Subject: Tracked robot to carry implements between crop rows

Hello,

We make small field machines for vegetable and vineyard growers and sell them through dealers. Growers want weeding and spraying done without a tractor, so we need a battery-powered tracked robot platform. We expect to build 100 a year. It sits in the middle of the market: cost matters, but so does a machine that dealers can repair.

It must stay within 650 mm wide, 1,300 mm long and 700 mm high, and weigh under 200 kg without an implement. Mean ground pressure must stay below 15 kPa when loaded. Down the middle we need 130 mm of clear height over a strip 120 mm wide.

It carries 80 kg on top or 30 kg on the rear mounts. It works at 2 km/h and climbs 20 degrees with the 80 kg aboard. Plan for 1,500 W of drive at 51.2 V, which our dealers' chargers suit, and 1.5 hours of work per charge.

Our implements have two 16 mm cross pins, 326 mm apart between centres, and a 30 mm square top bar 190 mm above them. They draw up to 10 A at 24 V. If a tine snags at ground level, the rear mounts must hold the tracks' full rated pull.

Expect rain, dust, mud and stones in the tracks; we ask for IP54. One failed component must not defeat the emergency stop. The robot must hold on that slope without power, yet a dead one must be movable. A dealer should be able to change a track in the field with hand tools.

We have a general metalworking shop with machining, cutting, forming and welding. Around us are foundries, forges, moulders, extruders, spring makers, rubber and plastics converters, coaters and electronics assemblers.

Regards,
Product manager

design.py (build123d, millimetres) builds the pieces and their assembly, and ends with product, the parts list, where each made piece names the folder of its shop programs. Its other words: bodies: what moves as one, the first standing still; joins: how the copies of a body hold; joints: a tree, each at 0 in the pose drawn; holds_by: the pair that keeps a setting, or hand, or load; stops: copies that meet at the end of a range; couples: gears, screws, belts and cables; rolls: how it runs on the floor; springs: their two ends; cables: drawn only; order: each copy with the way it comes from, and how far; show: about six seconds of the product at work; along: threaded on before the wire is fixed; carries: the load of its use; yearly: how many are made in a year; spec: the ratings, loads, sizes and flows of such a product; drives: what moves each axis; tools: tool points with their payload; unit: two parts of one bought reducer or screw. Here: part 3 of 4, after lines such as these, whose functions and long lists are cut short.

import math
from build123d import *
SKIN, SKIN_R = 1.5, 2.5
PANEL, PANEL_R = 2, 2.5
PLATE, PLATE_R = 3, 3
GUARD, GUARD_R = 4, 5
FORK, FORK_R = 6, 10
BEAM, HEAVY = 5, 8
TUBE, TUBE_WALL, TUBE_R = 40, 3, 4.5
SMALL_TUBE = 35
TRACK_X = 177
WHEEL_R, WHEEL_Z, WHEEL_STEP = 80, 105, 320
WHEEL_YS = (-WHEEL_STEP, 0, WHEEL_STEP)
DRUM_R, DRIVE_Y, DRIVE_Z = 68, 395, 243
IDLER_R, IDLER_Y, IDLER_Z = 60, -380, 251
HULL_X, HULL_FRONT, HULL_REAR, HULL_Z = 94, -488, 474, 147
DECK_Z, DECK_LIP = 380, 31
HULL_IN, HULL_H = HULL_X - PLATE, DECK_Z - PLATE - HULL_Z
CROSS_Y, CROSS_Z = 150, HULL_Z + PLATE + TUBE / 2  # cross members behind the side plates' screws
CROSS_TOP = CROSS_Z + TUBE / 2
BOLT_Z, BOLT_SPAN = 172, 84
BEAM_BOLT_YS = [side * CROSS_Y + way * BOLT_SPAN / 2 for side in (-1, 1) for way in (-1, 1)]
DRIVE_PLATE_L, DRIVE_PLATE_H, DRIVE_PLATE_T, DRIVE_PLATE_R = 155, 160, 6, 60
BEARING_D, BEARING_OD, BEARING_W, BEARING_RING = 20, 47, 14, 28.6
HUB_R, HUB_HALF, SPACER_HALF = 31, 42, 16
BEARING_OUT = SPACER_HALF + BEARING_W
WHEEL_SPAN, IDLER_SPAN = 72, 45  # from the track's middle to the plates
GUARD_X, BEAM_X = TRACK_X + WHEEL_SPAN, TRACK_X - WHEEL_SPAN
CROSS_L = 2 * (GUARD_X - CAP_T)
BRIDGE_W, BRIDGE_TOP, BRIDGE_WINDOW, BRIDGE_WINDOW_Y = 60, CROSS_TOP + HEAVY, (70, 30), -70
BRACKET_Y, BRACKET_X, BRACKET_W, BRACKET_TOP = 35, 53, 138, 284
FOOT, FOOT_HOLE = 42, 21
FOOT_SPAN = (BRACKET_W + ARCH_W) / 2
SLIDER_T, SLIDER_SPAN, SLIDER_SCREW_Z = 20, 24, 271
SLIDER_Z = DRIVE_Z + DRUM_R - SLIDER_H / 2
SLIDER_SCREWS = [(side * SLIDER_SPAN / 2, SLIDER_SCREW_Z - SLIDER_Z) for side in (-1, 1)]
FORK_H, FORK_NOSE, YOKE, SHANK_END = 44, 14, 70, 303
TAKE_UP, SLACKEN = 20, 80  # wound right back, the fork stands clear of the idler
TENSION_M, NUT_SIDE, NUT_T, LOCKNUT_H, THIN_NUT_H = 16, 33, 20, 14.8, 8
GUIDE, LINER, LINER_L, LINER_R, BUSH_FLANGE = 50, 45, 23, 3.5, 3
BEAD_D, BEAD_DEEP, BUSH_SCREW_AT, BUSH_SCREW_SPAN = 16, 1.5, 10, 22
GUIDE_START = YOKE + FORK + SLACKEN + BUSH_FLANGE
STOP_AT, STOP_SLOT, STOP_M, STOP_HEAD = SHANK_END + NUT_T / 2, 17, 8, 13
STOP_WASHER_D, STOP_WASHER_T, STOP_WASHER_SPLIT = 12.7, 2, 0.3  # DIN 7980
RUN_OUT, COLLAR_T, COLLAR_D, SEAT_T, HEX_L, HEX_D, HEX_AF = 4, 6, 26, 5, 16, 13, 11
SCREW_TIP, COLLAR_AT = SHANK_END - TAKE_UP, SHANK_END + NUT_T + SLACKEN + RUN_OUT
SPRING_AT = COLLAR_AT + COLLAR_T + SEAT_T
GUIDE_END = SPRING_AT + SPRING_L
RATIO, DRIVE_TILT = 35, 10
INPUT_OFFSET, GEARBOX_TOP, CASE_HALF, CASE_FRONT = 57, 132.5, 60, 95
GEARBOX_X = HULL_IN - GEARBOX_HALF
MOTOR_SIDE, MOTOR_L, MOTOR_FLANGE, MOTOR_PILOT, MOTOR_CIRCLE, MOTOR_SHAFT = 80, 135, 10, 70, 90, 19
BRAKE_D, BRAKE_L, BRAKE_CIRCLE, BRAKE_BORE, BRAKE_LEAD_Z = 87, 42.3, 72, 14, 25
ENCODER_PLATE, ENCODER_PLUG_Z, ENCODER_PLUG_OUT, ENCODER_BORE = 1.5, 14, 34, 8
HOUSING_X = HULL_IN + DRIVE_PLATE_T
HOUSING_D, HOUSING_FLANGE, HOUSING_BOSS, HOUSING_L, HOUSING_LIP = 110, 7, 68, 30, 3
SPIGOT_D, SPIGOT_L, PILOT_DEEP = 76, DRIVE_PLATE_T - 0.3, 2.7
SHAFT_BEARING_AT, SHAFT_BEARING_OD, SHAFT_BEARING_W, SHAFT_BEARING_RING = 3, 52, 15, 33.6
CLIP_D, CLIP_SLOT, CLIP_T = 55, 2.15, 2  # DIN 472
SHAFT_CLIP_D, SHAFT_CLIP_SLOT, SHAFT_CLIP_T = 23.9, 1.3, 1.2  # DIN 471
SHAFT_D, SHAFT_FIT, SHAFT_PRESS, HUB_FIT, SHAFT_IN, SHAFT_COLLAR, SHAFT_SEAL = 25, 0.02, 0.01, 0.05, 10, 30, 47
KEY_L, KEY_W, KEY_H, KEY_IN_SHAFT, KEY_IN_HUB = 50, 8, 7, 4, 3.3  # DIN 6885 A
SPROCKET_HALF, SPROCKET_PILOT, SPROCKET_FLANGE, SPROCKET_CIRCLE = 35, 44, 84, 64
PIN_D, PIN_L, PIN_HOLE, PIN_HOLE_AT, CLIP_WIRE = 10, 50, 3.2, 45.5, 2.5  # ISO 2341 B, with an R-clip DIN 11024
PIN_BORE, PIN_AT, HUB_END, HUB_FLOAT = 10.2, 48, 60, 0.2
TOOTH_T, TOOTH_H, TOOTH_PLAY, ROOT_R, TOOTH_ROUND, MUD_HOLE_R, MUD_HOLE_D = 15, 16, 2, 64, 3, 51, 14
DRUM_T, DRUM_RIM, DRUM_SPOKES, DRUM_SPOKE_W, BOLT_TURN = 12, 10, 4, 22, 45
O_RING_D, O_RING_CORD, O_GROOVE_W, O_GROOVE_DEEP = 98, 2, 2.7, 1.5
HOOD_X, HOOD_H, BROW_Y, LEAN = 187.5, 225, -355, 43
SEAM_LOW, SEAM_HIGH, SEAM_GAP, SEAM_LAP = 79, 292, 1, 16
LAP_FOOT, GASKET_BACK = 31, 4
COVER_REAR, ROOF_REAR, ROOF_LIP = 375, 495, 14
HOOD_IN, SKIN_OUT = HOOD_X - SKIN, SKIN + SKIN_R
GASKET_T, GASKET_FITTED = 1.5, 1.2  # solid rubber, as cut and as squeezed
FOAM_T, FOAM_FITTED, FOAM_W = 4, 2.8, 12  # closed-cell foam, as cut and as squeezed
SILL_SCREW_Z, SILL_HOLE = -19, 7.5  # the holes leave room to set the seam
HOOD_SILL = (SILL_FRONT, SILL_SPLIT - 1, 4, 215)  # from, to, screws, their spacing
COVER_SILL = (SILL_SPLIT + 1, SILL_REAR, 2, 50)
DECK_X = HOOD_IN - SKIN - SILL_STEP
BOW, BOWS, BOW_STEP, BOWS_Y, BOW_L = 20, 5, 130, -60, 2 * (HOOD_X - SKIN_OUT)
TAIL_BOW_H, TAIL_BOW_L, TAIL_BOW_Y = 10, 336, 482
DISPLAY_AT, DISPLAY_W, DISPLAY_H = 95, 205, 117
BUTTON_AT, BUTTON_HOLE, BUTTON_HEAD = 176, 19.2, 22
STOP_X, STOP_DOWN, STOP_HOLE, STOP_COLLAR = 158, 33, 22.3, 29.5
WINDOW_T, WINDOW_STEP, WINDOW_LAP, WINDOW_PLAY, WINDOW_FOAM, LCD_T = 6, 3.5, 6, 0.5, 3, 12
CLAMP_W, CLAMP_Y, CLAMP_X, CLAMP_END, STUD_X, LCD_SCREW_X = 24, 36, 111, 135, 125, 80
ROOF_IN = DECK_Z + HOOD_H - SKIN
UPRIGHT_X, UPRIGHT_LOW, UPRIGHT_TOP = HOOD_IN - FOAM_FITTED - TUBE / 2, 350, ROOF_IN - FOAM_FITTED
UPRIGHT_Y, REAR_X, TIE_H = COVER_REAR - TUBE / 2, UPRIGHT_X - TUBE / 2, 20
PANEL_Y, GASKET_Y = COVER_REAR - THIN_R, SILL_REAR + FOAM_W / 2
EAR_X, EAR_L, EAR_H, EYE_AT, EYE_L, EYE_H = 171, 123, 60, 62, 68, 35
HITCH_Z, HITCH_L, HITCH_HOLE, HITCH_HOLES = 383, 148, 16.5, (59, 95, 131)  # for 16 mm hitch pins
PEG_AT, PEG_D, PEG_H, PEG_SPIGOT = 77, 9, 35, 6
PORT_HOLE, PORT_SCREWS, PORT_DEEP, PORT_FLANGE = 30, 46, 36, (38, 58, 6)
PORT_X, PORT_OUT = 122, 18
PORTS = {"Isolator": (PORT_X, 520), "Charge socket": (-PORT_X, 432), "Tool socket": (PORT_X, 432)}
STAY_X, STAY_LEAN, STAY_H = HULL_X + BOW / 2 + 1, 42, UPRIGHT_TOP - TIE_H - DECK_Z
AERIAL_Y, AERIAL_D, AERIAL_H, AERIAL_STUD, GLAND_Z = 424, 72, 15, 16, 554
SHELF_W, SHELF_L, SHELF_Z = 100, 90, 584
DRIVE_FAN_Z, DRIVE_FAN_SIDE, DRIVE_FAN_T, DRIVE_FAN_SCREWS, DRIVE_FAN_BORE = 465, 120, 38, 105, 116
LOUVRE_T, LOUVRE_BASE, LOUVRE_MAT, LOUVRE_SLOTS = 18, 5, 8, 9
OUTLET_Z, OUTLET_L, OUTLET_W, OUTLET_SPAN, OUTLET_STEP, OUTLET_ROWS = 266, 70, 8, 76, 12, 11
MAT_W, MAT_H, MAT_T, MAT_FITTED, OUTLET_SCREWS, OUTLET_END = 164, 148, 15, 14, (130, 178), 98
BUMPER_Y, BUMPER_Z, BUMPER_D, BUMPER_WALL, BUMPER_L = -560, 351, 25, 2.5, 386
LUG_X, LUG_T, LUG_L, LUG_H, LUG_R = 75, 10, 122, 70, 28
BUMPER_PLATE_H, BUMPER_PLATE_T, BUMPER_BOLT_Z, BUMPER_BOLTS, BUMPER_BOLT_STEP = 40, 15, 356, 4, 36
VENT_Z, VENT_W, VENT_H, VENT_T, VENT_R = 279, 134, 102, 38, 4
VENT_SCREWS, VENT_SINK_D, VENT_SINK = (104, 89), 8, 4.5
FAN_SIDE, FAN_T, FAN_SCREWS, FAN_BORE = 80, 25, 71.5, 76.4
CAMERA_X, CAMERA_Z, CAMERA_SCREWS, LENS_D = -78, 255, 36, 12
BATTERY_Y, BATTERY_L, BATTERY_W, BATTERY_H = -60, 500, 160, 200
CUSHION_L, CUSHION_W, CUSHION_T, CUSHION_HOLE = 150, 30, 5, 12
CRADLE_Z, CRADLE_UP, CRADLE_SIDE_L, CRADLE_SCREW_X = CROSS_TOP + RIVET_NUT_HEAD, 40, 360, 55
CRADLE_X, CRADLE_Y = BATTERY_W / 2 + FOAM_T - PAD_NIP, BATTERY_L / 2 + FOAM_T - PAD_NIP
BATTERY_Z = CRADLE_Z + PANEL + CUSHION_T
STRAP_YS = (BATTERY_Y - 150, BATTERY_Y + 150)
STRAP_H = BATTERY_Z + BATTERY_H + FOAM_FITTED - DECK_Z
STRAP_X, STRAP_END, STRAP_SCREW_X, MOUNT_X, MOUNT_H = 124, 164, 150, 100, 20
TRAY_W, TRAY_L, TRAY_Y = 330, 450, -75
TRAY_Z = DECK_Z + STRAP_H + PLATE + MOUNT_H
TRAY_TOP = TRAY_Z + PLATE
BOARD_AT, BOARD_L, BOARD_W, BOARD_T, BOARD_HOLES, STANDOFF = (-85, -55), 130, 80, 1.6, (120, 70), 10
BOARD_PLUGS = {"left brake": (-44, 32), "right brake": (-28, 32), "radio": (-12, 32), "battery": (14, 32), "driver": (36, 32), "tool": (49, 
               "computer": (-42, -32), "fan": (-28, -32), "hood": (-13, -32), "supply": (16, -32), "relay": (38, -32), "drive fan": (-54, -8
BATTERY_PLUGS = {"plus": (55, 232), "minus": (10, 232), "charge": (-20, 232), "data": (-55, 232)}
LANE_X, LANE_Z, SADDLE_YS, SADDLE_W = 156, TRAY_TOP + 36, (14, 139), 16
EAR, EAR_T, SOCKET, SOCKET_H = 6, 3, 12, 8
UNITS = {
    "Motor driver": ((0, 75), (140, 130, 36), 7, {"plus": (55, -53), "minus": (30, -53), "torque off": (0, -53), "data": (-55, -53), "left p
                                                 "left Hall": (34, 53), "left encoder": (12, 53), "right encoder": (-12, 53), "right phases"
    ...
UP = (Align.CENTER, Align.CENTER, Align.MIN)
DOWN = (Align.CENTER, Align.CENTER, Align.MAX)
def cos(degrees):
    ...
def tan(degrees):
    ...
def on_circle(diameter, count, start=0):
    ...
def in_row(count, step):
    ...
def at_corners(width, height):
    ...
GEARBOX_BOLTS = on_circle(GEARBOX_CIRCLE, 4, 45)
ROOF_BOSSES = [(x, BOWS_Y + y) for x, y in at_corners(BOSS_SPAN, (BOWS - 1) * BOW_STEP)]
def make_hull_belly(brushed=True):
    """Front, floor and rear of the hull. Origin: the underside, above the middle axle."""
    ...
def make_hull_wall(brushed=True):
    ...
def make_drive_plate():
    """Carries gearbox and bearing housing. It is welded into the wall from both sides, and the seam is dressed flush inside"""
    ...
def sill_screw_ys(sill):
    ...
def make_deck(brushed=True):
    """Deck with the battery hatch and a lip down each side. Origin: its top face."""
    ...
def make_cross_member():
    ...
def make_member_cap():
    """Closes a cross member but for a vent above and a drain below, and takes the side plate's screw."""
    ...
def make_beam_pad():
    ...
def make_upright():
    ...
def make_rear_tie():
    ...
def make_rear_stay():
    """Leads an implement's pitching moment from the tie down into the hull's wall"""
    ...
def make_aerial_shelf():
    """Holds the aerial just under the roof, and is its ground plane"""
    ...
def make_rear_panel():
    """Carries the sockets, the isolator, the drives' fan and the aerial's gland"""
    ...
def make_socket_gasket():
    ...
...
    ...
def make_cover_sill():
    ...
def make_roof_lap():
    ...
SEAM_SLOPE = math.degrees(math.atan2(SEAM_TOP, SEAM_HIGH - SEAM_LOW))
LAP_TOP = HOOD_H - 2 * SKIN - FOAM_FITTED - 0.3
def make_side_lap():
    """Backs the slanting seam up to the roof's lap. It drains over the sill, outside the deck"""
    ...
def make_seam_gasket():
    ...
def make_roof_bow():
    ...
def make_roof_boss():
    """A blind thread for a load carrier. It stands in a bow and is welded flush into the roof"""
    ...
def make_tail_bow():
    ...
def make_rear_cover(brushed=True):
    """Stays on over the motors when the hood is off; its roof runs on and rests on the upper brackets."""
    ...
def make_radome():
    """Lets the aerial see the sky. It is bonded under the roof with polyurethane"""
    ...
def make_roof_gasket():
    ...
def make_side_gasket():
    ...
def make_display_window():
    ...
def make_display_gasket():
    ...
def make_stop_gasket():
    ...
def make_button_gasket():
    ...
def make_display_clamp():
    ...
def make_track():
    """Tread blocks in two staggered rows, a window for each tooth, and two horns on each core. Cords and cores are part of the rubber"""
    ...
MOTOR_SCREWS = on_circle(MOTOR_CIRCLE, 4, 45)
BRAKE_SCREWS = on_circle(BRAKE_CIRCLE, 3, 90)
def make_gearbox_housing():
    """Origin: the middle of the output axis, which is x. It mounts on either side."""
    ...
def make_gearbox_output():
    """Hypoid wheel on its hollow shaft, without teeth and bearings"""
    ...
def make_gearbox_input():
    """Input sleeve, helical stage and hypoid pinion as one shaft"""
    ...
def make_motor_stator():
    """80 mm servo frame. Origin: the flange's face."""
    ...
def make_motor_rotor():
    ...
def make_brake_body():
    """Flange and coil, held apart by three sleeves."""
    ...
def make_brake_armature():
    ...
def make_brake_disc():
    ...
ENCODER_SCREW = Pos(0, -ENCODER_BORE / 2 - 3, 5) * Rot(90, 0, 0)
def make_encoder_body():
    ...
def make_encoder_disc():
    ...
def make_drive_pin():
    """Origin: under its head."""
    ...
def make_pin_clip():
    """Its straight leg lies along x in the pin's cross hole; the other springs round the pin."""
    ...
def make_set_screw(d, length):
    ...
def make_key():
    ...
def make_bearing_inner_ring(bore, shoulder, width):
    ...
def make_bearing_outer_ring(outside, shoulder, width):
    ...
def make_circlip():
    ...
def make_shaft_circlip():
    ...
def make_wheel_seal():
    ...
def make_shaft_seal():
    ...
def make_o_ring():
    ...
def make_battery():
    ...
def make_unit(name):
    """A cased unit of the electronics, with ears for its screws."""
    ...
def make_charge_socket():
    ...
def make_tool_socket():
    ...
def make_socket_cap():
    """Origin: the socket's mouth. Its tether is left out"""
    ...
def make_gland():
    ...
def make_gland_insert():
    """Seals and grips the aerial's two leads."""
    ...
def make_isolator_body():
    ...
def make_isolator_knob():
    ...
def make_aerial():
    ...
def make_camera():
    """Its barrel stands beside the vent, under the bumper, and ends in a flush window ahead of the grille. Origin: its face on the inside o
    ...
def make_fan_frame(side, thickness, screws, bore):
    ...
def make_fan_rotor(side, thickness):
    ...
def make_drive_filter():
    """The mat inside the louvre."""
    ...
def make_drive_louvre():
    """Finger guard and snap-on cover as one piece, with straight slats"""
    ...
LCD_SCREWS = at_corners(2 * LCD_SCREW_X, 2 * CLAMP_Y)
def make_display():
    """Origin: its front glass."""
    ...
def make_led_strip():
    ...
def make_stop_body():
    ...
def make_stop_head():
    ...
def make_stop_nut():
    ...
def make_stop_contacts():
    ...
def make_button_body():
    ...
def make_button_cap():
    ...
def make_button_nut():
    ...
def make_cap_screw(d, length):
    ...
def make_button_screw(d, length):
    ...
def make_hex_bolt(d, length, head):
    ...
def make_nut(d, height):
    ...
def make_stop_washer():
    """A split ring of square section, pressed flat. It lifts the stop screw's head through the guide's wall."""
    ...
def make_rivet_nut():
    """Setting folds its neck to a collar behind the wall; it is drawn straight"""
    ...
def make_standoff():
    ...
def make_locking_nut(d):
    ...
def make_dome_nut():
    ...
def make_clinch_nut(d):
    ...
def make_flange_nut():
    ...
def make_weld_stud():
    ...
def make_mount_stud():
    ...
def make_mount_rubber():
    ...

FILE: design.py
def make_mount_top():
    with BuildPart() as plate, Locations((0, 0, MOUNT_H)):
        Cylinder(12.2, 2, align=DOWN)
        Cylinder(4.7, 7, align=DOWN)
        Hole(6 / 2, 6)
    return plate.part


def make_cable_saddle():
    with BuildPart() as saddle:
        Box(SADDLE_W, SADDLE_W, 2, align=UP)
        with BuildSketch(Plane.XZ):
            Rectangle(5, LANE_Z - TRAY_TOP, align=(Align.CENTER, Align.MIN))
            with Locations((0, LANE_Z - TRAY_TOP)):
                RectangleRounded(14, 28, 4)
                RectangleRounded(10, 24, 2, mode=Mode.SUBTRACT)
                Rectangle(2, 14, align=(Align.CENTER, Align.MIN), mode=Mode.SUBTRACT)
        extrude(amount=3, both=True)
    return saddle.part


def make_tube_plug():
    """Its ribs are wider than the bore and bend over as barbs; they are drawn at the bore's size"""
    with BuildPart() as plug:
        Cylinder(BUMPER_D / 2, 4, align=UP)
        fillet(plug.edges().sort_by(Axis.Z)[-1], 3)
        Cylinder(8.8, 13, align=DOWN)
        with Locations([(0, 0, z - 7) for z in in_row(4, 2.8)]):
            Cylinder(BUMPER_D / 2 - BUMPER_WALL, 0.9)
        Cylinder(7.2, 13, align=DOWN, mode=Mode.SUBTRACT)
    return plug.part


# ---------------------------------------------------------------- Where the copies stand, the left side's first

SIDES = (1, -1)
ABOVE, BELOW, AHEAD, BEHIND = (0, 0, 1), (0, 0, -1), (0, -1, 0), (0, 1, 0)
FLIP = Rot(180, 0, 0)


def outward(side, x, y, z):
    """At x from the middle on that side, with z pointing out and y up."""
    return Plane((side * x, y, z), (0, side, 0), (side, 0, 0)).location


def lengthwise(x, thickness, y, z):
    """A pair of flat plates with their inner faces at x, both lying the same way round."""
    return [outward(1, face, y, z) for face in (x, -x - thickness)]


def rearward(x, y, z):
    return Plane((x, y, z), (-1, 0, 0), BEHIND).location


def forward(x, y, z):
    return Plane((x, y, z), (1, 0, 0), AHEAD).location


def pair(x, y, z):
    return [outward(side, x, y, z) for side in SIDES]


def on_each(places, *steps):
    return [place * step for place in places for step in steps]


def at_level(z, points=((0, 0),)):
    return [Pos(x, y, z) for x, y in points]


def mirrored(z):
    """At z on both sides of a wheel's middle, facing out."""
    return Pos(0, 0, z), FLIP * Pos(0, 0, z)


def in_tensioner(along):
    return [Plane((side * TRACK_X, IDLER_Y + along, IDLER_Z), (side, 0, 0), BEHIND).location for side in SIDES]


ROAD_WHEELS = [outward(side, TRACK_X, y, WHEEL_Z) for side in SIDES for y in WHEEL_YS]
IDLERS = pair(TRACK_X, IDLER_Y, IDLER_Z)
HUBS = ROAD_WHEELS + IDLERS
SPROCKETS = pair(TRACK_X, DRIVE_Y, DRIVE_Z)
PINS = [forward(side * (TRACK_X + PIN_AT), DRIVE_Y - PILOT_R, DRIVE_Z) * Rot(0, 0, -90 * side) for side in SIDES]
GEARBOXES = [Pos(side * GEARBOX_X, DRIVE_Y, DRIVE_Z) * Rot(DRIVE_TILT, 0, 0) for side in SIDES]
HOUSINGS = [outward(side, HOUSING_X, DRIVE_Y, DRIVE_Z) * Rot(0, 0, side * DRIVE_TILT) for side in SIDES]
MOTORS = on_each(GEARBOXES, Pos(0, -INPUT_OFFSET, GEARBOX_TOP))
BRAKES = on_each(MOTORS, Pos(0, 0, MOTOR_L))
BRACKETS = [Pos(side * (TRACK_X + BRACKET_X), BRACKET_Y, BRIDGE_TOP) * Rot(0, 0, 90 - 90 * side) for side in SIDES]
SLIDERS = pair(TRACK_X + BRACKET_X - GUARD - SLIDER_T, BRACKET_Y, SLIDER_Z)
SPROCKET_BOLTS, SPROCKET_FACE = on_circle(SPROCKET_CIRCLE, DRUM_SPOKES, BOLT_TURN), 1.5 * TOOTH_T + DRUM_T
DECK, VENT = Pos(0, 0, DECK_Z), forward(0, HULL_FRONT, VENT_Z)
FAN, CAMERA = VENT * Pos(0, 0, -PLATE - FAN_T), forward(CAMERA_X, HULL_FRONT + PLATE, CAMERA_Z)
DRIVE_FAN, OUTLET = rearward(0, PANEL_Y, DRIVE_FAN_Z), rearward(0, HULL_REAR, OUTLET_Z)
AERIAL, GLAND = Pos(0, AERIAL_Y, SHELF_Z + PANEL), rearward(0, PANEL_Y, GLAND_Z)
LAP_Z = (LAP_FOOT + LAP_TOP) / 2 + GASKET_BACK * cos(SEAM_SLOPE)
SIDE_LAPS = [outward(side, HOOD_IN, seam_y(LAP_Z), DECK_Z + LAP_Z) * Rot(0, 0, 180 + side * SEAM_SLOPE) for side in SIDES]
DISPLAY, BUTTON, STOP = (DECK * FACET.location * Pos(x, -down) for x, down in ((0, DISPLAY_AT), (0, BUTTON_AT), (STOP_X, STOP_DOWN)))
CLAMPS = [DISPLAY * Pos(0, side * CLAMP_Y, -SKIN) * FLIP for side in SIDES]
ON_GASKET = Pos(0, 0, GASKET_FITTED)
PORT = {name: rearward(x, PANEL_Y, z) for name, (x, z) in PORTS.items()}
SILL_YS = sill_screw_ys(HOOD_SILL) + sill_screw_ys(COVER_SILL)
STRAP_SCREWS = [(side * STRAP_SCREW_X, y) for y in STRAP_YS for side in SIDES]
CRADLE_WALLS = [rearward(0, -CRADLE_Y, 0), forward(0, CRADLE_Y, 0), *[wall * FLIP for y in in_row(2, CRADLE_SIDE_L - CUSHION_L) for wall in pair(CRADLE_X, y, 0)]]
CRADLE_SCREWS = at_corners(2 * CRADLE_SCREW_X, 2 * CROSS_Y)

PLACES = {
    "Hull belly": [Pos(0, 0, HULL_Z)],
    "Hull wall": lengthwise(HULL_IN, PLATE, 0, HULL_Z),
    "Drive plate": lengthwise(HULL_IN, DRIVE_PLATE_T, 0, HULL_Z),
    "Deck": [DECK],
    "Cross member": [outward(1, 0, y, CROSS_Z) for y in (-CROSS_Y, CROSS_Y)],
    "Member cap": [outward(side, CROSS_L / 2, y, CROSS_Z) for side in SIDES for y in (-CROSS_Y, CROSS_Y)],
    "Beam pad": [outward(side, HULL_X, y, CROSS_Z) for side in SIDES for y in (-CROSS_Y, CROSS_Y)],
    "Upright": [Pos(side * UPRIGHT_X, UPRIGHT_Y, UPRIGHT_LOW) for side in SIDES],
    "Rear tie": [outward(1, 0, UPRIGHT_Y, UPRIGHT_TOP - TIE_H / 2)],
    "Rear panel": [forward(0, PANEL_Y, DECK_Z)],
    "Rear stay": [Pos(side * STAY_X, UPRIGHT_Y - PANEL - STAY_H / 2 * tan(STAY_LEAN), DECK_Z + STAY_H / 2) * Rot(-STAY_LEAN, 0, 0) for side in SIDES],
    **dict.fromkeys(("Outlet filter", "Outlet guard"), [OUTLET]),
    "Outlet screw": on_each([OUTLET], *at_level(SKIN, at_corners(*OUTLET_SCREWS))),
    "Outlet nut": on_each([OUTLET * FLIP], *at_level(PLATE, at_corners(*OUTLET_SCREWS))),
    **dict.fromkeys(("Drive fan frame", "Drive fan rotor"), [DRIVE_FAN]),
    **dict.fromkeys(("Drive louvre", "Drive filter"), [DRIVE_FAN * Pos(0, 0, DRIVE_FAN_T)]),
    "Drive fan screw": on_each([DRIVE_FAN], *at_level(DRIVE_FAN_T + LOUVRE_BASE, at_corners(DRIVE_FAN_SCREWS, DRIVE_FAN_SCREWS))),
    "Drive fan nut": on_each([DRIVE_FAN * FLIP], *at_level(PANEL, at_corners(DRIVE_FAN_SCREWS, DRIVE_FAN_SCREWS))),
    "Upper bracket": lengthwise(EAR_X, HEAVY, COVER_REAR, ROOF_IN - EAR_H / 2),
    "Hitch tube": [rearward(side * UPRIGHT_X, COVER_REAR, HITCH_Z) for side in SIDES],
    "Hitch peg": [Pos(side * UPRIGHT_X, COVER_REAR + PEG_AT, HITCH_Z + SMALL_TUBE / 2) for side in SIDES],
    "Bumper tube": [outward(1, 0, BUMPER_Y, BUMPER_Z)],
    "Bumper lug": lengthwise(LUG_X, LUG_T, HULL_FRONT, BUMPER_Z),
    "Bumper plate": [forward(0, HULL_FRONT, BUMPER_BOLT_Z)],
    "Tube plug": pair(BUMPER_L / 2, BUMPER_Y, BUMPER_Z),
    "Bumper screw": [rearward(x, HULL_FRONT + PLATE, BUMPER_BOLT_Z) for x in in_row(BUMPER_BOLTS, BUMPER_BOLT_STEP)],
    "Vent block": [VENT],
    "Air filter": [VENT],
    "Vent screw": on_each([VENT], *at_level(VENT_T - VENT_SINK, at_corners(*VENT_SCREWS))),
    "Vent nut": on_each([VENT * FLIP], *at_level(PLATE, at_corners(*VENT_SCREWS))),
    "Fan frame": [FAN],
    "Fan rotor": [FAN],
    "Fan guard": [FAN * FLIP],
    "Fan screw": on_each([FAN * FLIP], *at_level(PANEL, at_corners(FAN_SCREWS, FAN_SCREWS))),
    "Camera": [CAMERA],
    "Camera screw": on_each([CAMERA * FLIP], *[Pos(0, y, EAR_T) for y in in_row(2, CAMERA_SCREWS)]),
    "Side plate": pair(GUARD_X, 0, WHEEL_Z),
    "Side plate screw": [outward(side, GUARD_X + GUARD, y, BOLT_Z) for side in SIDES for y in (-CROSS_Y, CROSS_Y)],
    "Inner beam": pair(BEAM_X - BEAM, 0, WHEEL_Z),
    "Beam bolt": [outward(side, BEAM_X, y, BOLT_Z) for side in SIDES for y in BEAM_BOLT_YS],
    "Beam nut": [outward(side, HULL_IN, y, BOLT_Z) * FLIP for side in SIDES for y in BEAM_BOLT_YS],
    "Bridge": [Pos(TRACK_X, 0, CROSS_TOP), Pos(-TRACK_X, 0, BRIDGE_TOP) * Rot(0, 180, 0)],
    "Central bracket": BRACKETS,
    "Bracket screw": on_each(BRACKETS, *[Pos(-FOOT_HOLE, y, GUARD) for y in in_row(2, FOOT_SPAN)]),
    "Track slider": SLIDERS,
    "Slider screw": on_each(SLIDERS, *at_level(SLIDER_T + GUARD, SLIDER_SCREWS)),
    "Track": [Pos(side * TRACK_X, 0, 0) for side in SIDES],
    "Road wheel": ROAD_WHEELS,
    "Idler": IDLERS,
    "Wheel axle": ROAD_WHEELS,
    "Idler axle": IDLERS,
    "Bearing spacer": on_each(HUBS, Pos(0, 0, -SPACER_HALF)),
    "Bearing inner ring": on_each(HUBS, *mirrored(SPACER_HALF)),
    "Bearing outer ring": on_each(HUBS, *mirrored(SPACER_HALF)),
    "Wheel seal": on_each(on_each(HUBS, *mirrored(HUB_HALF - 1)), FLIP),
    "Wheel sleeve": on_each(ROAD_WHEELS, *mirrored(BEARING_OUT)),
    "Idler sleeve": on_each(IDLERS, *mirrored(BEARING_OUT)),
    "Axle nut": on_each(ROAD_WHEELS, Pos(0, 0, WHEEL_SPAN + GUARD), FLIP * Pos(0, 0, WHEEL_SPAN + BEAM)) + on_each(IDLERS, *mirrored(IDLER_SPAN + FORK)),
    "Idler fork": in_tensioner(0),
    "Fork shank": in_tensioner(YOKE + FORK),
    "Shank nut": in_tensioner(SHANK_END),
    "Guide tube": in_tensioner(GUIDE_START),
    "Guide bush": in_tensioner(GUIDE_START - BUSH_FLANGE),
    "Bush screw": on_each(pair(TRACK_X + GUIDE / 2, IDLER_Y + GUIDE_START + BUSH_SCREW_AT, IDLER_Z), *[Pos(0, y) for y in in_row(2, BUSH_SCREW_SPAN)]),
    "Shank glide": in_tensioner(SHANK_END),
    "Guide post": [rearward(side * TRACK_X, -CROSS_Y - HEAVY / 2, IDLER_Z) for side in SIDES],

    "Spring plate": [rearward(side * TRACK_X, IDLER_Y + GUIDE_END, IDLER_Z) for side in SIDES],
    "Tension screw": in_tensioner(COLLAR_AT),
    "Spring seat": in_tensioner(COLLAR_AT + COLLAR_T),
    "Recoil spring": in_tensioner(SPRING_AT),
    "Tension locknut": in_tensioner(GUIDE_END + HEAVY),
    "Jam nut": in_tensioner(GUIDE_END + HEAVY + LOCKNUT_H),
    "Stop washer": pair(TRACK_X + NUT_SIDE / 2, IDLER_Y + STOP_AT, IDLER_Z),
    "Stop screw": pair(TRACK_X + NUT_SIDE / 2 + STOP_WASHER_T, IDLER_Y + STOP_AT, IDLER_Z),
    "Drive shaft": SPROCKETS,
    "Key": on_each(SPROCKETS, Pos(SHAFT_D / 2 - KEY_IN_SHAFT, 0, KEY_Z) * Rot(0, 90, 0)),
    "Drive pin": PINS,
    "Pin clip": on_each(PINS, Pos(0, 0, -PIN_HOLE_AT)),
    "Sprocket hub": SPROCKETS,
    "Sprocket": on_each(SPROCKETS, Pos(0, 0, TOOTH_T / 2) * FLIP),
    "Sprocket ring": on_each(SPROCKETS, Pos(0, 0, 1.5 * TOOTH_T) * FLIP),
    "Sprocket drum": on_each(on_each(SPROCKETS, *mirrored(SPROCKET_FACE)), FLIP),
    "Sprocket bolt": on_each(SPROCKETS, *at_level(SPROCKET_FACE, SPROCKET_BOLTS)),
    "Sprocket nut": on_each(on_each(SPROCKETS, *at_level(-SPROCKET_FACE, SPROCKET_BOLTS)), FLIP),
    "Shaft circlip": on_each(SPROCKETS, *[Pos(0, 0, z + SHAFT_CLIP_SLOT - SHAFT_CLIP_T) for z in SHAFT_GROOVES]),
    "Bearing housing": HOUSINGS,
    "O-ring": on_each(HOUSINGS, Pos(0, 0, O_GROOVE_DEEP / 2)),
    "Shaft seal": on_each(HOUSINGS, Pos(0, 0, HOUSING_SEAL) * FLIP),
    **dict.fromkeys(("Shaft bearing inner ring", "Shaft bearing outer ring"), on_each(HOUSINGS, Pos(0, 0, SHAFT_BEARING_AT))),
    "Circlip": on_each(HOUSINGS, Pos(0, 0, SHAFT_BEARING_AT - CLIP_SLOT)),
    "Flange screw": on_each(HOUSINGS, *at_level(HOUSING_FLANGE, GEARBOX_BOLTS)),
    "Gearbox housing": GEARBOXES,
    "Gearbox output": pair(GEARBOX_X, DRIVE_Y, DRIVE_Z),
    "Gearbox input": on_each(MOTORS, Pos(0, 0, -GEARBOX_TOP)),
    "Motor stator": MOTORS,
    "Motor rotor": MOTORS,
    "Motor screw": on_each(MOTORS, *at_level(MOTOR_FLANGE, MOTOR_SCREWS)),
    "Brake body": BRAKES,
    "Brake armature": BRAKES,
    "Brake disc": BRAKES,
    "Encoder body": on_each(BRAKES, Pos(0, 0, BRAKE_L)),
    "Encoder disc": on_each(BRAKES, Pos(0, 0, BRAKE_L)),
    "Encoder screw": on_each(BRAKES, Pos(0, 0, BRAKE_L) * ENCODER_SCREW),
    "Brake screw": on_each(BRAKES, *at_level(BRAKE_L + ENCODER_PLATE, BRAKE_SCREWS)),
    "Rivet nut": at_level(CROSS_TOP, CRADLE_SCREWS),
    "Battery cradle": [Pos(0, BATTERY_Y, CRADLE_Z)],
    "Cradle screw": at_level(CRADLE_Z + PANEL, CRADLE_SCREWS),
    "Battery cushion": [Pos(0, y, CRADLE_Z + PANEL) for y in (-CROSS_Y, CROSS_Y)],
    "Battery pad": [Pos(0, y, DECK_Z + STRAP_H - FOAM_T) for y in STRAP_YS] + on_each([Pos(0, BATTERY_Y, BATTERY_Z + CUSHION_W / 2 + 1)], *CRADLE_WALLS),
    "Battery": [Pos(0, BATTERY_Y, BATTERY_Z)],
    "Battery strap": [Pos(0, y, DECK_Z) for y in STRAP_YS],
    "Strap screw": at_level(DECK_Z + PLATE, STRAP_SCREWS),
    "Deck nut": on_each(at_level(DECK_Z - PLATE, STRAP_SCREWS), FLIP),
    "Mount nut": on_each(at_level(DECK_Z + STRAP_H, MOUNTS), FLIP),
    **dict.fromkeys(("Mount stud", "Mount rubber", "Mount top"), at_level(TRAY_Z - MOUNT_H, MOUNTS)),
    "Electronics tray": [Pos(0, TRAY_Y, TRAY_Z)],
    "Tray screw": at_level(TRAY_TOP, MOUNTS),
    **{name: [Pos(*unit[0], TRAY_TOP)] for name, unit in UNITS.items()},
    "Unit screw": at_level(TRAY_TOP + EAR_T, UNIT_SCREWS),
    "Tray nut": on_each(at_level(TRAY_Z, UNIT_SCREWS), FLIP),
    "Controller board": [Pos(*BOARD_AT, TRAY_TOP + STANDOFF)],
    "Cable saddle": [Pos(side * LANE_X, y, TRAY_TOP) for side in SIDES for y in SADDLE_YS],
    "Standoff": at_level(TRAY_TOP, BOARD_SCREWS),
    "Board screw": on_each(at_level(TRAY_Z, BOARD_SCREWS), FLIP) + at_level(TRAY_TOP + STANDOFF + BOARD_T, BOARD_SCREWS),
    "Socket gasket": list(PORT.values()),
    **dict.fromkeys(("Isolator body", "Isolator knob"), [PORT["Isolator"] * ON_GASKET]),
    "Charge socket": [PORT["Charge socket"] * ON_GASKET],
    "Tool socket": [PORT["Tool socket"] * ON_GASKET],
    "Socket cap": [PORT[name] * ON_GASKET * Pos(0, 0, PORT_OUT) for name in ("Charge socket", "Tool socket")],
    "Panel screw": on_each(PORT.values(), *[Pos(0, y, EAR_T) * ON_GASKET for y in in_row(2, PORT_SCREWS)]),
    "Panel nut": on_each(PORT.values(), *[Pos(0, y, -PANEL) * FLIP for y in in_row(2, PORT_SCREWS)]),
    "Aerial shelf": [Pos(0, COVER_REAR, SHELF_Z)],
    "Aerial": [AERIAL],
    "Aerial nut": [AERIAL * Pos(0, 0, -PANEL) * FLIP],
    "Gland": [GLAND],
    "Gland insert": [GLAND * Pos(0, 0, 19)],
    "Gland nut": [GLAND * Pos(0, 0, -PANEL) * FLIP],
    "Radome": [Pos(0, AERIAL_Y, DECK_Z + HOOD_H)],
    **dict.fromkeys(("Hood", "Nose band", "Light diffuser", "LED strip", "Light carrier", "Nose gasket", "Rear cover"), [DECK]),
    "Hood sill": [Pos(side * HOOD_IN, sum(HOOD_SILL[:2]) / 2, DECK_Z) * Rot(0, 0, 90 - 90 * side) for side in SIDES],
    "Cover sill": [Pos(side * HOOD_IN, sum(COVER_SILL[:2]) / 2, DECK_Z) * Rot(0, 0, 90 - 90 * side) for side in SIDES],
    "Sill screw": [outward(side, DECK_X + SKIN, y, DECK_Z + SILL_SCREW_Z) for side in SIDES for y in SILL_YS],
    "Sill nut": [outward(side, DECK_X - PLATE, y, DECK_Z + SILL_SCREW_Z) * FLIP for side in SIDES for y in SILL_YS],
    "Roof lap": [Pos(0, SEAM_HIGH, ROOF_IN)],
    "Side lap": SIDE_LAPS,
    "Seam gasket": on_each(SIDE_LAPS, Pos(0, 0, -FOAM_FITTED)),
    "Roof boss": at_level(DECK_Z + HOOD_H, ROOF_BOSSES),
    "Roof bow": [outward(1, 0, BOWS_Y + y, ROOF_IN - BOW / 2) for y in in_row(BOWS, BOW_STEP)],
    "Tail bow": [outward(1, 0, TAIL_BOW_Y, ROOF_IN - TAIL_BOW_H / 2)],
    "Roof gasket": [Pos(0, y, UPRIGHT_TOP) for y in (GASKET_Y, SEAM_HIGH + GASKET_BACK - FOAM_W / 2)],
    "Side gasket": pair(UPRIGHT_X + TUBE / 2, GASKET_Y, (DECK_Z + UPRIGHT_TOP) / 2),
    "Display window": [DISPLAY],
    "Display gasket": [DISPLAY * Pos(0, 0, -SKIN - WINDOW_FOAM)],
    "Display": [DISPLAY * Pos(0, 0, -WINDOW_T)],
    "Display clamp": CLAMPS,
    "Display screw": on_each([DISPLAY * FLIP], *at_level(WINDOW_T + LCD_T + SKIN, LCD_SCREWS)),
    "Weld stud": on_each(CLAMPS, *[Pos(side * STUD_X, 0, 0) for side in SIDES]),
    "Clamp nut": on_each(CLAMPS, *[Pos(side * STUD_X, 0, SKIN) for side in SIDES]),
    **dict.fromkeys(("Stop button body", "Stop button head", "Stop button contacts"), [STOP * ON_GASKET]),
    "Stop gasket": [STOP],
    "Stop button nut": [STOP * Pos(0, 0, PANEL - SKIN)],
    **dict.fromkeys(("Power button body", "Power button cap"), [BUTTON * ON_GASKET]),
    "Button gasket": [BUTTON],
    "Power button nut": [BUTTON * Pos(0, 0, PANEL - SKIN)],
}


def copies(name, piece):
    return [place * piece for place in PLACES[name]]


if __name__ == "__main__":
    assembly = Compound(children=[
        *copies("Hull belly", make_hull_belly()),  # Hull belly
        *copies("Hull wall", make_hull_wall()),  # Hull wall
        *copies("Drive plate", make_drive_plate()),  # Drive plate
        *copies("Deck", make_deck()),  # Deck
        *copies("Cross member", make_cross_member()),  # Cross member
        *copies("Member cap", make_member_cap()),  # Member cap
        *copies("Beam pad", make_beam_pad()),  # Beam pad
        *copies("Upright", make_upright()),  # Upright
        *copies("Rear tie", make_rear_tie()),  # Rear tie
        *copies("Rear panel", make_rear_panel()),  # Rear panel
        *copies("Rear stay", make_rear_stay()),  # Rear stay
        *copies("Outlet filter", make_outlet_filter()),  # Outlet filter
        *copies("Outlet guard", make_outlet_guard()),  # Outlet guard
        *copies("Outlet screw", make_cap_screw(4, 8)),  # Outlet screw
        *copies("Outlet nut", make_clinch_nut(4)),  # Outlet nut
        *copies("Drive fan frame", make_fan_frame(DRIVE_FAN_SIDE, DRIVE_FAN_T, DRIVE_FAN_SCREWS, DRIVE_FAN_BORE)),  # Drive fan frame
        *copies("Drive fan rotor", make_fan_rotor(DRIVE_FAN_SIDE, DRIVE_FAN_T)),  # Drive fan rotor
        *copies("Drive louvre", make_drive_louvre()),  # Drive louvre
        *copies("Drive filter", make_drive_filter()),  # Drive filter
        *copies("Drive fan screw", make_cap_screw(4, 50)),  # Drive fan screw
        *copies("Drive fan nut", make_clinch_nut(4)),  # Drive fan nut
        *copies("Upper bracket", make_upper_bracket()),  # Upper bracket
        *copies("Hitch tube", make_hitch_tube()),  # Hitch tube
        *copies("Hitch peg", make_hitch_peg()),  # Hitch peg
        *copies("Bumper tube", make_bumper_tube()),  # Bumper tube
        *copies("Bumper lug", make_bumper_lug()),  # Bumper lug
        *copies("Bumper plate", make_bumper_plate()),  # Bumper plate
        *copies("Tube plug", make_tube_plug()),  # Tube plug
        *copies("Bumper screw", make_cap_screw(10, 16)),  # Bumper screw
        *copies("Vent block", make_vent_block()),  # Vent block
        *copies("Air filter", make_air_filter()),  # Air filter
        *copies("Vent screw", make_cap_screw(4, 40)),  # Vent screw
        *copies("Vent nut", make_clinch_nut(4)),  # Vent nut
        *copies("Fan frame", make_fan_frame(FAN_SIDE, FAN_T, FAN_SCREWS, FAN_BORE)),  # Fan frame
        *copies("Fan rotor", make_fan_rotor(FAN_SIDE, FAN_T)),  # Fan rotor
        *copies("Fan guard", make_fan_guard()),  # Fan guard
        *copies("Fan screw", make_cap_screw(3, 30)),  # Fan screw
        *copies("Camera", make_camera()),  # Camera
        *copies("Camera screw", make_cap_screw(3, 6)),  # Camera screw
        *copies("Side plate", make_side_plate()),  # Side plate
        *copies("Side plate screw", make_button_screw(8, 16)),  # Side plate screw
        *copies("Inner beam", make_inner_beam()),  # Inner beam
        *copies("Beam bolt", make_hex_bolt(12, 35, 7.5)),  # Beam bolt
        *copies("Beam nut", make_locking_nut(12)),  # Beam nut
        *copies("Bridge", make_bridge()),  # Bridge
        *copies("Central bracket", make_central_bracket()),  # Central bracket
        *copies("Bracket screw", make_cap_screw(8, 12)),  # Bracket screw
        *copies("Track slider", make_track_slider()),  # Track slider
        *copies("Slider screw", make_button_screw(6, 20)),  # Slider screw
        *copies("Track", make_track()),  # Track
        *copies("Road wheel", make_road_wheel()),  # Road wheel
        *copies("Idler", make_idler()),  # Idler
        *copies("Wheel axle", make_wheel_axle()),  # Wheel axle
        *copies("Idler axle", make_idler_axle()),  # Idler axle
        *copies("Bearing spacer", make_bearing_spacer()),  # Bearing spacer
        *copies("Bearing inner ring", make_bearing_inner_ring(BEARING_D, BEARING_RING, BEARING_W)),  # Bearing inner ring
        *copies("Bearing outer ring", make_bearing_outer_ring(BEARING_OD, BEARING_RING, BEARING_W)),  # Bearing outer ring
        *copies("Wheel seal", make_wheel_seal()),  # Wheel seal
        *copies("Wheel sleeve", make_wheel_sleeve()),  # Wheel sleeve
        *copies("Idler sleeve", make_idler_sleeve()),  # Idler sleeve
        *copies("Axle nut", make_dome_nut()),  # Axle nut
        *copies("Idler fork", make_idler_fork()),  # Idler fork
        *copies("Fork shank", make_fork_shank()),  # Fork shank
        *copies("Shank nut", make_shank_nut()),  # Shank nut
        *copies("Guide tube", make_guide_tube()),  # Guide tube
        *copies("Guide bush", make_guide_bush()),  # Guide bush
        *copies("Bush screw", make_cap_screw(4, 6)),  # Bush screw
        *copies("Shank glide", make_shank_glide()),  # Shank glide
        *copies("Guide post", make_guide_post()),  # Guide post
        *copies("Spring plate", make_spring_plate()),  # Spring plate
        *copies("Tension screw", make_tension_screw()),  # Tension screw
        *copies("Spring seat", make_spring_seat()),  # Spring seat
        *copies("Recoil spring", make_recoil_spring()),  # Recoil spring
        *copies("Tension locknut", make_nut(TENSION_M, LOCKNUT_H)),  # Tension locknut
        *copies("Jam nut", make_nut(TENSION_M, THIN_NUT_H)),  # Jam nut
        *copies("Stop washer", make_stop_washer()),  # Stop washer
        *copies("Stop screw", make_cap_screw(STOP_M, 10)),  # Stop screw
        *copies("Drive shaft", make_drive_shaft()),  # Drive shaft
        *copies("Key", make_key()),  # Key
        *copies("Drive pin", make_drive_pin()),  # Drive pin
        *copies("Pin clip", make_pin_clip()),  # Pin clip
        *copies("Sprocket hub", make_sprocket_hub()),  # Sprocket hub
        *copies("Sprocket", make_sprocket()),  # Sprocket
        *copies("Sprocket ring", make_sprocket_ring()),  # Sprocket ring
        *copies("Sprocket drum", make_sprocket_drum()),  # Sprocket drum
        *copies("Sprocket bolt", make_cap_screw(8, 80)),  # Sprocket bolt
        *copies("Sprocket nut", make_locking_nut(8)),  # Sprocket nut
        *copies("Shaft circlip", make_shaft_circlip()),  # Shaft circlip
        *copies("Bearing housing", make_bearing_housing()),  # Bearing housing
        *copies("O-ring", make_o_ring()),  # O-ring
        *copies("Shaft seal", make_shaft_seal()),  # Shaft seal
        *copies("Shaft bearing inner ring", make_bearing_inner_ring(SHAFT_D, SHAFT_BEARING_RING, SHAFT_BEARING_W)),  # Shaft bearing inner ring
        *copies("Shaft bearing outer ring", make_bearing_outer_ring(SHAFT_BEARING_OD, SHAFT_BEARING_RING, SHAFT_BEARING_W)),  # Shaft bearing outer ring
        *copies("Circlip", make_circlip()),  # Circlip
        *copies("Flange screw", make_cap_screw(8, 25)),  # Flange screw
        *copies("Gearbox housing", make_gearbox_housing()),  # Gearbox housing
        *copies("Gearbox output", make_gearbox_output()),  # Gearbox output
        *copies("Gearbox input", make_gearbox_input()),  # Gearbox input
        *copies("Motor stator", make_motor_stator()),  # Motor stator
        *copies("Motor rotor", make_motor_rotor()),  # Motor rotor
        *copies("Motor screw", make_cap_screw(6, 20)),  # Motor screw
        *copies("Brake body", make_brake_body()),  # Brake body
        *copies("Brake armature", make_brake_armature()),  # Brake armature
        *copies("Brake disc", make_brake_disc()),  # Brake disc
        *copies("Encoder body", make_encoder_body()),  # Encoder body
        *copies("Encoder disc", make_encoder_disc()),  # Encoder disc
        *copies("Encoder screw", make_set_screw(3, 3)),  # Encoder screw
        *copies("Brake screw", make_cap_screw(4, 50)),  # Brake screw
        *copies("Rivet nut", make_rivet_nut()),  # Rivet nut
        *copies("Battery cradle", make_battery_cradle()),  # Battery cradle
        *copies("Cradle screw", make_button_screw(5, 16)),  # Cradle screw
        *copies("Battery cushion", make_battery_cushion()),  # Battery cushion
        *copies("Battery pad", make_battery_pad()),  # Battery pad
        *copies("Battery", make_battery()),  # Battery
        *copies("Battery strap", make_battery_strap()),  # Battery strap
        *copies("Strap screw", make_cap_screw(6, 12)),  # Strap screw
        *copies("Deck nut", make_clinch_nut(6)),  # Deck nut
        *copies("Mount nut", make_clinch_nut(6)),  # Mount nut
        *copies("Mount stud", make_mount_stud()),  # Mount stud
        *copies("Mount rubber", make_mount_rubber()),  # Mount rubber
        *copies("Mount top", make_mount_top()),  # Mount top
        *copies("Electronics tray", make_electronics_tray()),  # Electronics tray
        *copies("Tray screw", make_cap_screw(6, 8)),  # Tray screw
        *copies("Motor driver", make_unit("Motor driver")),  # Motor driver
        *copies("Main fuse", make_unit("Main fuse")),  # Main fuse
        *copies("Contactor", make_unit("Contactor")),  # Contactor
        *copies("Fuse block", make_unit("Fuse block")),  # Fuse block
        *copies("Precharge unit", make_unit("Precharge unit")),  # Precharge unit
        *copies("Converter 24 V", make_unit("Converter 24 V")),  # Converter 24 V
        *copies("Converter 12 V", make_unit("Converter 12 V")),  # Converter 12 V
        *copies("Tool converter", make_unit("Tool converter")),  # Tool converter
        *copies("Tool relay", make_unit("Tool relay")),  # Tool relay
        *copies("Safety relay", make_unit("Safety relay")),  # Safety relay
        *copies("Computer", make_unit("Computer")),  # Computer
        *copies("Inertial sensor", make_unit("Inertial sensor")),  # Inertial sensor
        *copies("Radio receiver", make_unit("Radio receiver")),  # Radio receiver
        *copies("Satellite receiver", make_unit("Satellite receiver")),  # Satellite receiver
        *copies("Hood plug", make_unit("Hood plug")),  # Hood plug
        *copies("Unit screw", make_cap_screw(4, 10)),  # Unit screw
        *copies("Tray nut", make_clinch_nut(4)),  # Tray nut
        *copies("Controller board", make_controller_board()),  # Controller board
        *copies("Cable saddle", make_cable_saddle()),  # Cable saddle
        *copies("Standoff", make_standoff()),  # Standoff
        *copies("Board screw", make_cap_screw(3, 6)),  # Board screw
        *copies("Socket gasket", make_socket_gasket()),  # Socket gasket
        *copies("Isolator body", make_isolator_body()),  # Isolator body
        *copies("Isolator knob", make_isolator_knob()),  # Isolator knob
        *copies("Charge socket", make_charge_socket()),  # Charge socket
        *copies("Tool socket", make_tool_socket()),  # Tool socket
        *copies("Socket cap", make_socket_cap()),  # Socket cap
        *copies("Panel screw", make_cap_screw(4, 10)),  # Panel screw
        *copies("Panel nut", make_clinch_nut(4)),  # Panel nut
        *copies("Aerial shelf", make_aerial_shelf()),  # Aerial shelf
        *copies("Aerial", make_aerial()),  # Aerial
        *copies("Aerial nut", make_nut(16, THIN_NUT_H)),  # Aerial nut
        *copies("Gland", make_gland()),  # Gland
        *copies("Gland insert", make_gland_insert()),  # Gland insert
        *copies("Gland nut", make_nut(16, THIN_NUT_H)),  # Gland nut
        *copies("Radome", make_radome()),  # Radome
        *copies("Hood", make_hood()),  # Hood
        *copies("Nose band", make_nose_band()),  # Nose band
        *copies("Light diffuser", make_light_diffuser()),  # Light diffuser
        *copies("LED strip", make_led_strip()),  # LED strip
        *copies("Light carrier", make_light_carrier()),  # Light carrier
        *copies("Nose gasket", make_nose_gasket()),  # Nose gasket
        *copies("Rear cover", make_rear_cover()),  # Rear cover
        *copies("Hood sill", make_hood_sill()),  # Hood sill
        *copies("Cover sill", make_cover_sill()),  # Cover sill
        *copies("Sill screw", make_button_screw(6, 10)),  # Sill screw
        *copies("Sill nut", make_clinch_nut(6)),  # Sill nut
        *copies("Roof lap", make_roof_lap()),  # Roof lap
        *copies("Side lap", make_side_lap()),  # Side lap
        *copies("Seam gasket", make_seam_gasket()),  # Seam gasket
        *copies("Roof bow", make_roof_bow()),  # Roof bow
        *copies("Roof boss", make_roof_boss()),  # Roof boss
        *copies("Tail bow", make_tail_bow()),  # Tail bow
        *copies("Roof gasket", make_roof_gasket()),  # Roof gasket
        *copies("Side gasket", make_side_gasket()),  # Side gasket
        *copies("Display window", make_display_window()),  # Display window
        *copies("Display gasket", make_display_gasket()),  # Display gasket
        *copies("Display", make_display()),  # Display
        *copies("Display clamp", make_display_clamp()),  # Display clamp
        *copies("Display screw", make_cap_screw(3, 6)),  # Display screw
        *copies("Weld stud", make_weld_stud()),  # Weld stud
        *copies("Clamp nut", make_flange_nut()),  # Clamp nut
        *copies("Stop button body", make_stop_body()),  # Stop button body
        *copies("Stop button head", make_stop_head()),  # Stop button head
        *copies("Stop button contacts", make_stop_contacts()),  # Stop button contacts
        *copies("Stop gasket", make_stop_gasket()),  # Stop gasket
        *copies("Stop button nut", make_stop_nut()),  # Stop button nut
        *copies("Power button body", make_button_body()),  # Power button body
        *copies("Power button cap", make_button_cap()),  # Power button cap
        *copies("Button gasket", make_button_gasket()),  # Button gasket
        *copies("Power button nut", make_button_nut()),  # Power button nut
    ])


# ---------------------------------------------------------------- Names of copies

SIDE_NAMES = ("left", "right")
HUB_NAMES = [f"{side} {place} wheel" for side in SIDE_NAMES for place in ("front", "middle", "rear")] + [f"{side} idler" for side in SIDE_NAMES]
HUB_COPIES = [f"Road wheel-{n}" for n in range(1, 7)] + ["Idler-1", "Idler-2"]


def every(*names):
    return [f"{name}-{n + 1}" for name in names for n in range(len(PLACES[name]))]


def share(k, count, *names):
    """The k-th of so many equal shares of these pieces' copies: one side's, or one wheel's."""
    return [copy for name in names for n, copy in enumerate(every(name)) if n * count // len(PLACES[name]) == k]


def joined(how, name, other):
    """Joins each copy of a piece to the copy of the other that it belongs to."""
    hosts = every(other)
    return [[copy, host, how] for k, host in enumerate(hosts) for copy in share(k, len(hosts), name)]


def point(place, x=0, y=0, z=0):
    return list((place * Pos(x, y, z)).position)


def against(way):
    return [-v for v in way]


# ---------------------------------------------------------------- Order of assembly
# Screws without a locking nut, and the domed nuts, take medium thread locker.
# Bumper plate, camera, drive fan and every bolt through the hull (beam bolts, flange screws) are bedded in sealant.
# The tensioners' liners and screws and the sprockets' bores are greased.

FACET_OUT = list(FACET.z_dir)
FACET_IN = against(FACET_OUT)
MOTOR_UP, MOTOR_AHEAD = list(Plane(MOTORS[0]).z_dir), against(Plane(MOTORS[0]).y_dir)


def put(what, way=None, travel=60):
    what = [what] if isinstance(what, str) else what
    return {"put": what, "from": way, "travel": travel} if way else {"put": what}


def group(name, *steps):
    return {"group": name, "steps": list(steps)}


def from_both_sides(name, travel, inward=1):
    return [put(share(k, 2, name), (side * inward, 0, 0), travel) for k, side in enumerate(SIDES)]


def hub_steps(n, out):
    """Each bearing is pressed in from its own side, against the shoulder."""
    inner, outer, seals = (share(n, 8, name) for name in ("Bearing inner ring", "Bearing outer ring", "Wheel seal"))
    sleeves, back = every("Wheel sleeve", "Idler sleeve")[2 * n:2 * n + 2], against(out)
    return [put(HUB_COPIES[n]), put([inner[1], outer[1]], back), put(f"Bearing spacer-{n + 1}", out, 120),
            put([inner[0], outer[0]], out), put(seals[0], out), put(seals[1], back), put(sleeves[0], out), put(sleeves[1], back)]


def through_hatch(what, *moves):
    return {"put": what, "path": [*(moves or [(0, 120, 0)]), (0, 0, 450)]}


def wall_steps(k):
    """Wall and drive plate are welded together while they lie clamped on a flat bench."""
    name = f"{SIDE_NAMES[k]} wall"
    return [group(name, put(share(k, 2, "Hull wall")), put(share(k, 2, "Drive plate"), BEHIND)), put(f"@{name}", (SIDES[k], 0, 0))]


def drive_steps(k):
    own, out = lambda *names: share(k, 2, *names), (SIDES[k], 0, 0)
    back, key_way, side = against(out), (0, SIDES[k], 0), SIDE_NAMES[k]
    return [
        group(f"{side} drive", put(own("Gearbox housing", "Gearbox output", "Gearbox input")), put(own("Motor stator", "Motor rotor"), MOTOR_UP),
              put(own("Motor screw"), MOTOR_UP, 220), put(own("Brake body", "Brake armature", "Brake disc"), MOTOR_UP, 70),
              put(own("Encoder body", "Encoder disc"), MOTOR_UP), put(own("Brake screw"), MOTOR_UP, 90), put(own("Encoder screw"), MOTOR_AHEAD, 70)),
        through_hatch([f"@{side} drive"], (-PILOT_DEEP * SIDES[k], 0, 0), (0, -135, 20)),
        group(f"{side} shaft", put(own("Bearing housing")), put(own("Shaft seal"), back), put(own("Shaft bearing inner ring", "Shaft bearing outer ring"), back),
              put(own("Circlip"), back), put(own("Drive shaft"), out, 140), put(own("Shaft circlip")[0], back, 120), put(own("O-ring"), back, 120),
              put(own("Key"), key_way)),
        put(f"@{side} shaft", out, 250), put(own("Flange screw"), out, 160)]

def track_steps(k):
    """The track goes on from the side with its wheels lying in it, while the fork is wound right back and the slider is off.
    In the field, sprocket and idler come off with it in the same way, and its slack lets the horns pass under the road wheels."""
    own, out = lambda *names: share(k, 2, *names), (SIDES[k], 0, 0)
    back, side, wheels = against(out), SIDE_NAMES[k], range(3 * k, 3 * k + 3)
    nuts, idler = [share(n, 8, "Axle nut") for n in range(8)], HUB_NAMES[6 + k]
    wound_back = dict.fromkeys(own("Idler fork", "Fork shank", "Shank nut", "Shank glide", "Stop washer", "Stop screw"), (0, SLACKEN, 0))

    def into_track(name, y, z):
        return {"put": [f"@{name}"], "path": [(0, y, z), (SIDES[k] * 200, 0, 0)]}

    return [
        put(own("Inner beam"), BELOW, 80), put(own("Beam bolt"), out), put(own("Beam nut"), back, 30),
        group(f"{side} fork", put(own("Idler fork")), put(own("Fork shank"), BEHIND), put(own("Shank nut"), BEHIND), put(own("Guide bush"), BEHIND, 240),
              put(own("Shank glide"), BEHIND), put(own("Tension screw"), BEHIND), put(own("Spring seat"), BEHIND, 240), put(own("Recoil spring"), BEHIND, 240)),
        put(f"@{side} fork", AHEAD, 500), put(own("Stop washer"), out), put(own("Stop screw", "Bush screw"), out),
        put(own("Tension locknut"), BEHIND, 80), put(own("Jam nut"), BEHIND),
        put(own("Central bracket"), out), put(own("Bracket screw"), ABOVE, 120),
        group(f"{side} track", put(own("Track")),
              group(f"{side} sprocket", put(own("Sprocket hub")), put(own("Sprocket"), out, 80), put(own("Sprocket ring"), out), put(own("Sprocket drum")[0], out),
                    put(own("Sprocket drum")[1], back), put(own("Sprocket bolt"), out, 120), put(own("Sprocket nut"), back)),
              into_track(f"{side} sprocket", -80, -60),
              group(idler, *hub_steps(6 + k, out), put(own("Idler axle"), out, 140), put(nuts[6 + k][0], out), put(nuts[6 + k][1], back)),
              into_track(idler, 60, -50),
              *[step for n in wheels for step in (group(HUB_NAMES[n], *hub_steps(n, out)), into_track(HUB_NAMES[n], -WHEEL_YS[n % 3] / 4, 30))]),
        {**put(f"@{side} track", out, 200), "aside": wound_back},
        put(own("Shaft circlip")[1], out), {"put": own("Drive pin"), "path": [(0, -55, 0), (SIDES[k] * 80, 0, 0)]},
        {"put": own("Pin clip"), "path": [(0, 0, SIDES[k] * 25), (SIDES[k] * 80, 0, 0)]},
        {"put": own("Track slider"), "path": [(0, 110, 0), (SIDES[k] * 80, 0, 0)]}, put(own("Slider screw"), out),
        *[step for n in wheels for step in (put(f"Wheel axle-{n + 1}", out, 200), put(nuts[n][1], back, 30))],
        put(own("Side plate"), out), put([nuts[n][0] for n in wheels] + own("Side plate screw"), out)]


FRAME_STEPS = [
    put("Hull belly-1"), put(every("Vent nut"), BEHIND), put(every("Outlet nut"), AHEAD),
    *wall_steps(0), *wall_steps(1), put(every("Cross member"), (1, 0, 0), 400), *from_both_sides("Beam pad", 170),
    *from_both_sides("Member cap", 40), put(every("Bridge"), ABOVE), put(every("Guide post", "Spring plate"), ABOVE), put(every("Guide tube"), ABOVE),
    group("deck", put("Deck-1"), *from_both_sides("Sill nut", 20, -1), put(every("Deck nut"), BELOW)), put("@deck", ABOVE), put(every("Upright"), BEHIND),
    put(every("Rear stay"), ABOVE), put("Rear tie-1", ABOVE),
    group("panel", put("Rear panel-1"), put(every("Panel nut", "Drive fan nut"), AHEAD)), put("@panel", BEHIND),
    put(every("Upper bracket", "Hitch tube", "Aerial shelf"), BEHIND), put(every("Hitch peg"), ABOVE),
    # The frame is now welded, and is coated before the rest goes on
    put(every("Rivet nut"), ABOVE, 220), put("Outlet filter-1", BEHIND), put("Outlet guard-1", BEHIND), put(every("Outlet screw"), BEHIND),
    put("Gland-1", BEHIND), put("Gland nut-1", AHEAD), put("Gland insert-1", BEHIND), put("Aerial-1", ABOVE), put("Aerial nut-1", BELOW),
    put(every("Drive fan frame", "Drive fan rotor"), BEHIND), put(every("Drive louvre", "Drive filter"), BEHIND), put(every("Drive fan screw"), BEHIND, 80),
    put(every("Socket gasket"), BEHIND), put(every("Isolator body", "Isolator knob"), BEHIND),
    put(every("Charge socket", "Tool socket"), BEHIND), put(every("Panel screw"), BEHIND), put(every("Socket cap"), BEHIND),
    group("bumper", put("Bumper plate-1"), *from_both_sides("Bumper lug", 40), put("Bumper tube-1", (1, 0, 0), 300), *from_both_sides("Tube plug", 30)),
    put("@bumper", AHEAD), through_hatch(every("Bumper screw")),
    group("vent", put("Vent block-1"), put("Air filter-1", BEHIND)), put("@vent", AHEAD, 30), put(every("Vent screw"), AHEAD, 140),
    through_hatch(every("Camera")), through_hatch(every("Camera screw")), through_hatch(every("Fan frame", "Fan rotor")),
    through_hatch(every("Fan guard")), through_hatch(every("Fan screw"))]

POWER_STEPS = [
    group("cradle", put("Battery cradle-1"), *[put(pad, list(Plane(wall).z_dir), 20) for pad, wall in zip(every("Battery pad")[2:], CRADLE_WALLS)]),
    put("@cradle", ABOVE, 220), put(every("Cradle screw", "Battery cushion"), ABOVE, 220), put("Battery-1", ABOVE, 220),
    *[step for k in (0, 1) for step in (
        group(f"strap {k}", put(f"Battery strap-{k + 1}"), put(share(k, 2, "Mount nut") + [f"Battery pad-{k + 1}"], BELOW),
              *[put(share(n, 4, "Mount stud", "Mount rubber", "Mount top"), ABOVE) for n in (2 * k, 2 * k + 1)]), put(f"@strap {k}", ABOVE))],
    put(every("Strap screw"), ABOVE),
    group("tray", put("Electronics tray-1"), put(every("Tray nut"), BELOW), put(every("Standoff"), ABOVE), put(share(0, 2, "Board screw"), BELOW),
          put(every("Controller board", "Cable saddle", *UNITS), ABOVE), put(share(1, 2, "Board screw") + every("Unit screw"), ABOVE, 80)),
    put("@tray", ABOVE, 200), put(every("Tray screw"), ABOVE, 80)]

HOOD_STEPS = [
    put(["Nose gasket-1", "Roof gasket-1"], ABOVE), *from_both_sides("Side gasket", 30),
    group("cover", put("Rear cover-1"), put(every("Roof lap", "Tail bow"), BELOW, 240), *from_both_sides("Cover sill", 40, -1), *from_both_sides("Side lap", 40, -1),
          put("Radome-1", BELOW), put("Roof gasket-2", AHEAD), put(every("Seam gasket"), AHEAD)),
    put("@cover", ABOVE, 260),
    group("hood", put("Hood-1"), put("Nose band-1", AHEAD), put("Light carrier-1", BEHIND), put(every("Roof bow"), BELOW, 240),
          put(every("Roof boss"), ABOVE), *from_both_sides("Hood sill", 40, -1), put(every("Weld stud"), FACET_IN),
          put("LED strip-1", BELOW, 130), put("Light diffuser-1", AHEAD), put("Display gasket-1", FACET_IN), put("Display window-1", FACET_IN),
          put("Display-1", FACET_IN), put(every("Display clamp"), FACET_IN), put(every("Display screw"), FACET_IN), put(every("Clamp nut"), FACET_IN),
          put(every("Button gasket", "Stop gasket"), FACET_OUT), put(every("Power button body", "Power button cap"), FACET_OUT), put("Power button nut-1", FACET_IN),
          put(every("Stop button body", "Stop button head"), FACET_OUT), put("Stop button nut-1", FACET_IN), put("Stop button contacts-1", FACET_IN)),
    {"put": ["@hood"], "path": [(0, 0, 11), (0, -150, 0), (0, 0, 260)]}, *from_both_sides("Sill screw", 80)]


# ---------------------------------------------------------------- Harness

def plug(unit, socket):
    """The mouth of a socket on the tray or on the battery."""
    if unit == "Battery":
        return Vector(BATTERY_PLUGS[socket]) + (0, BATTERY_Y, BATTERY_Z + BATTERY_H + SOCKET_H)
    if unit == "Board":
        return Vector(BOARD_PLUGS[socket]) + (*BOARD_AT, TRAY_TOP + STANDOFF + BOARD_T)
    place, (_, _, height), _, plugs = UNITS[unit]
    return Vector(plugs[socket]) + (*place, TRAY_TOP + height + SOCKET_H)


def cable(kind, *corners):
    """Straight runs from corner to corner, with bends of 3.5 diameters."""
    d, colour = kind
    corners = [Vector(corner) for corner in corners]
    ways = [(b - a).normalized() for a, b in zip(corners, corners[1:])]
    marks = [(corners[0], ways[0])]
    for corner, a, b in zip(corners[1:], ways, ways[1:]):
        reach = 3.5 * d * max(tan(a.get_angle(b) / 2), 0.3)
        marks += [(corner - a * reach, a), (corner + b * reach, b)]
    return {"d": d, "finish": f"{colour} rubber", "through": [["frame", list(at), list(way)] for at, way in [*marks, (corners[-1], ways[-1])]]}


def rise(unit, socket, z):
    """Out of a socket and up to the height of the run."""
    mouth = plug(unit, socket)
    return [mouth, (mouth.X, mouth.Y, z)]


def link(kind, start, end, z, *by):
    return cable(kind, *rise(*start, z), *[(x, y, z) for x, y in by], *rise(*end, z)[::-1])
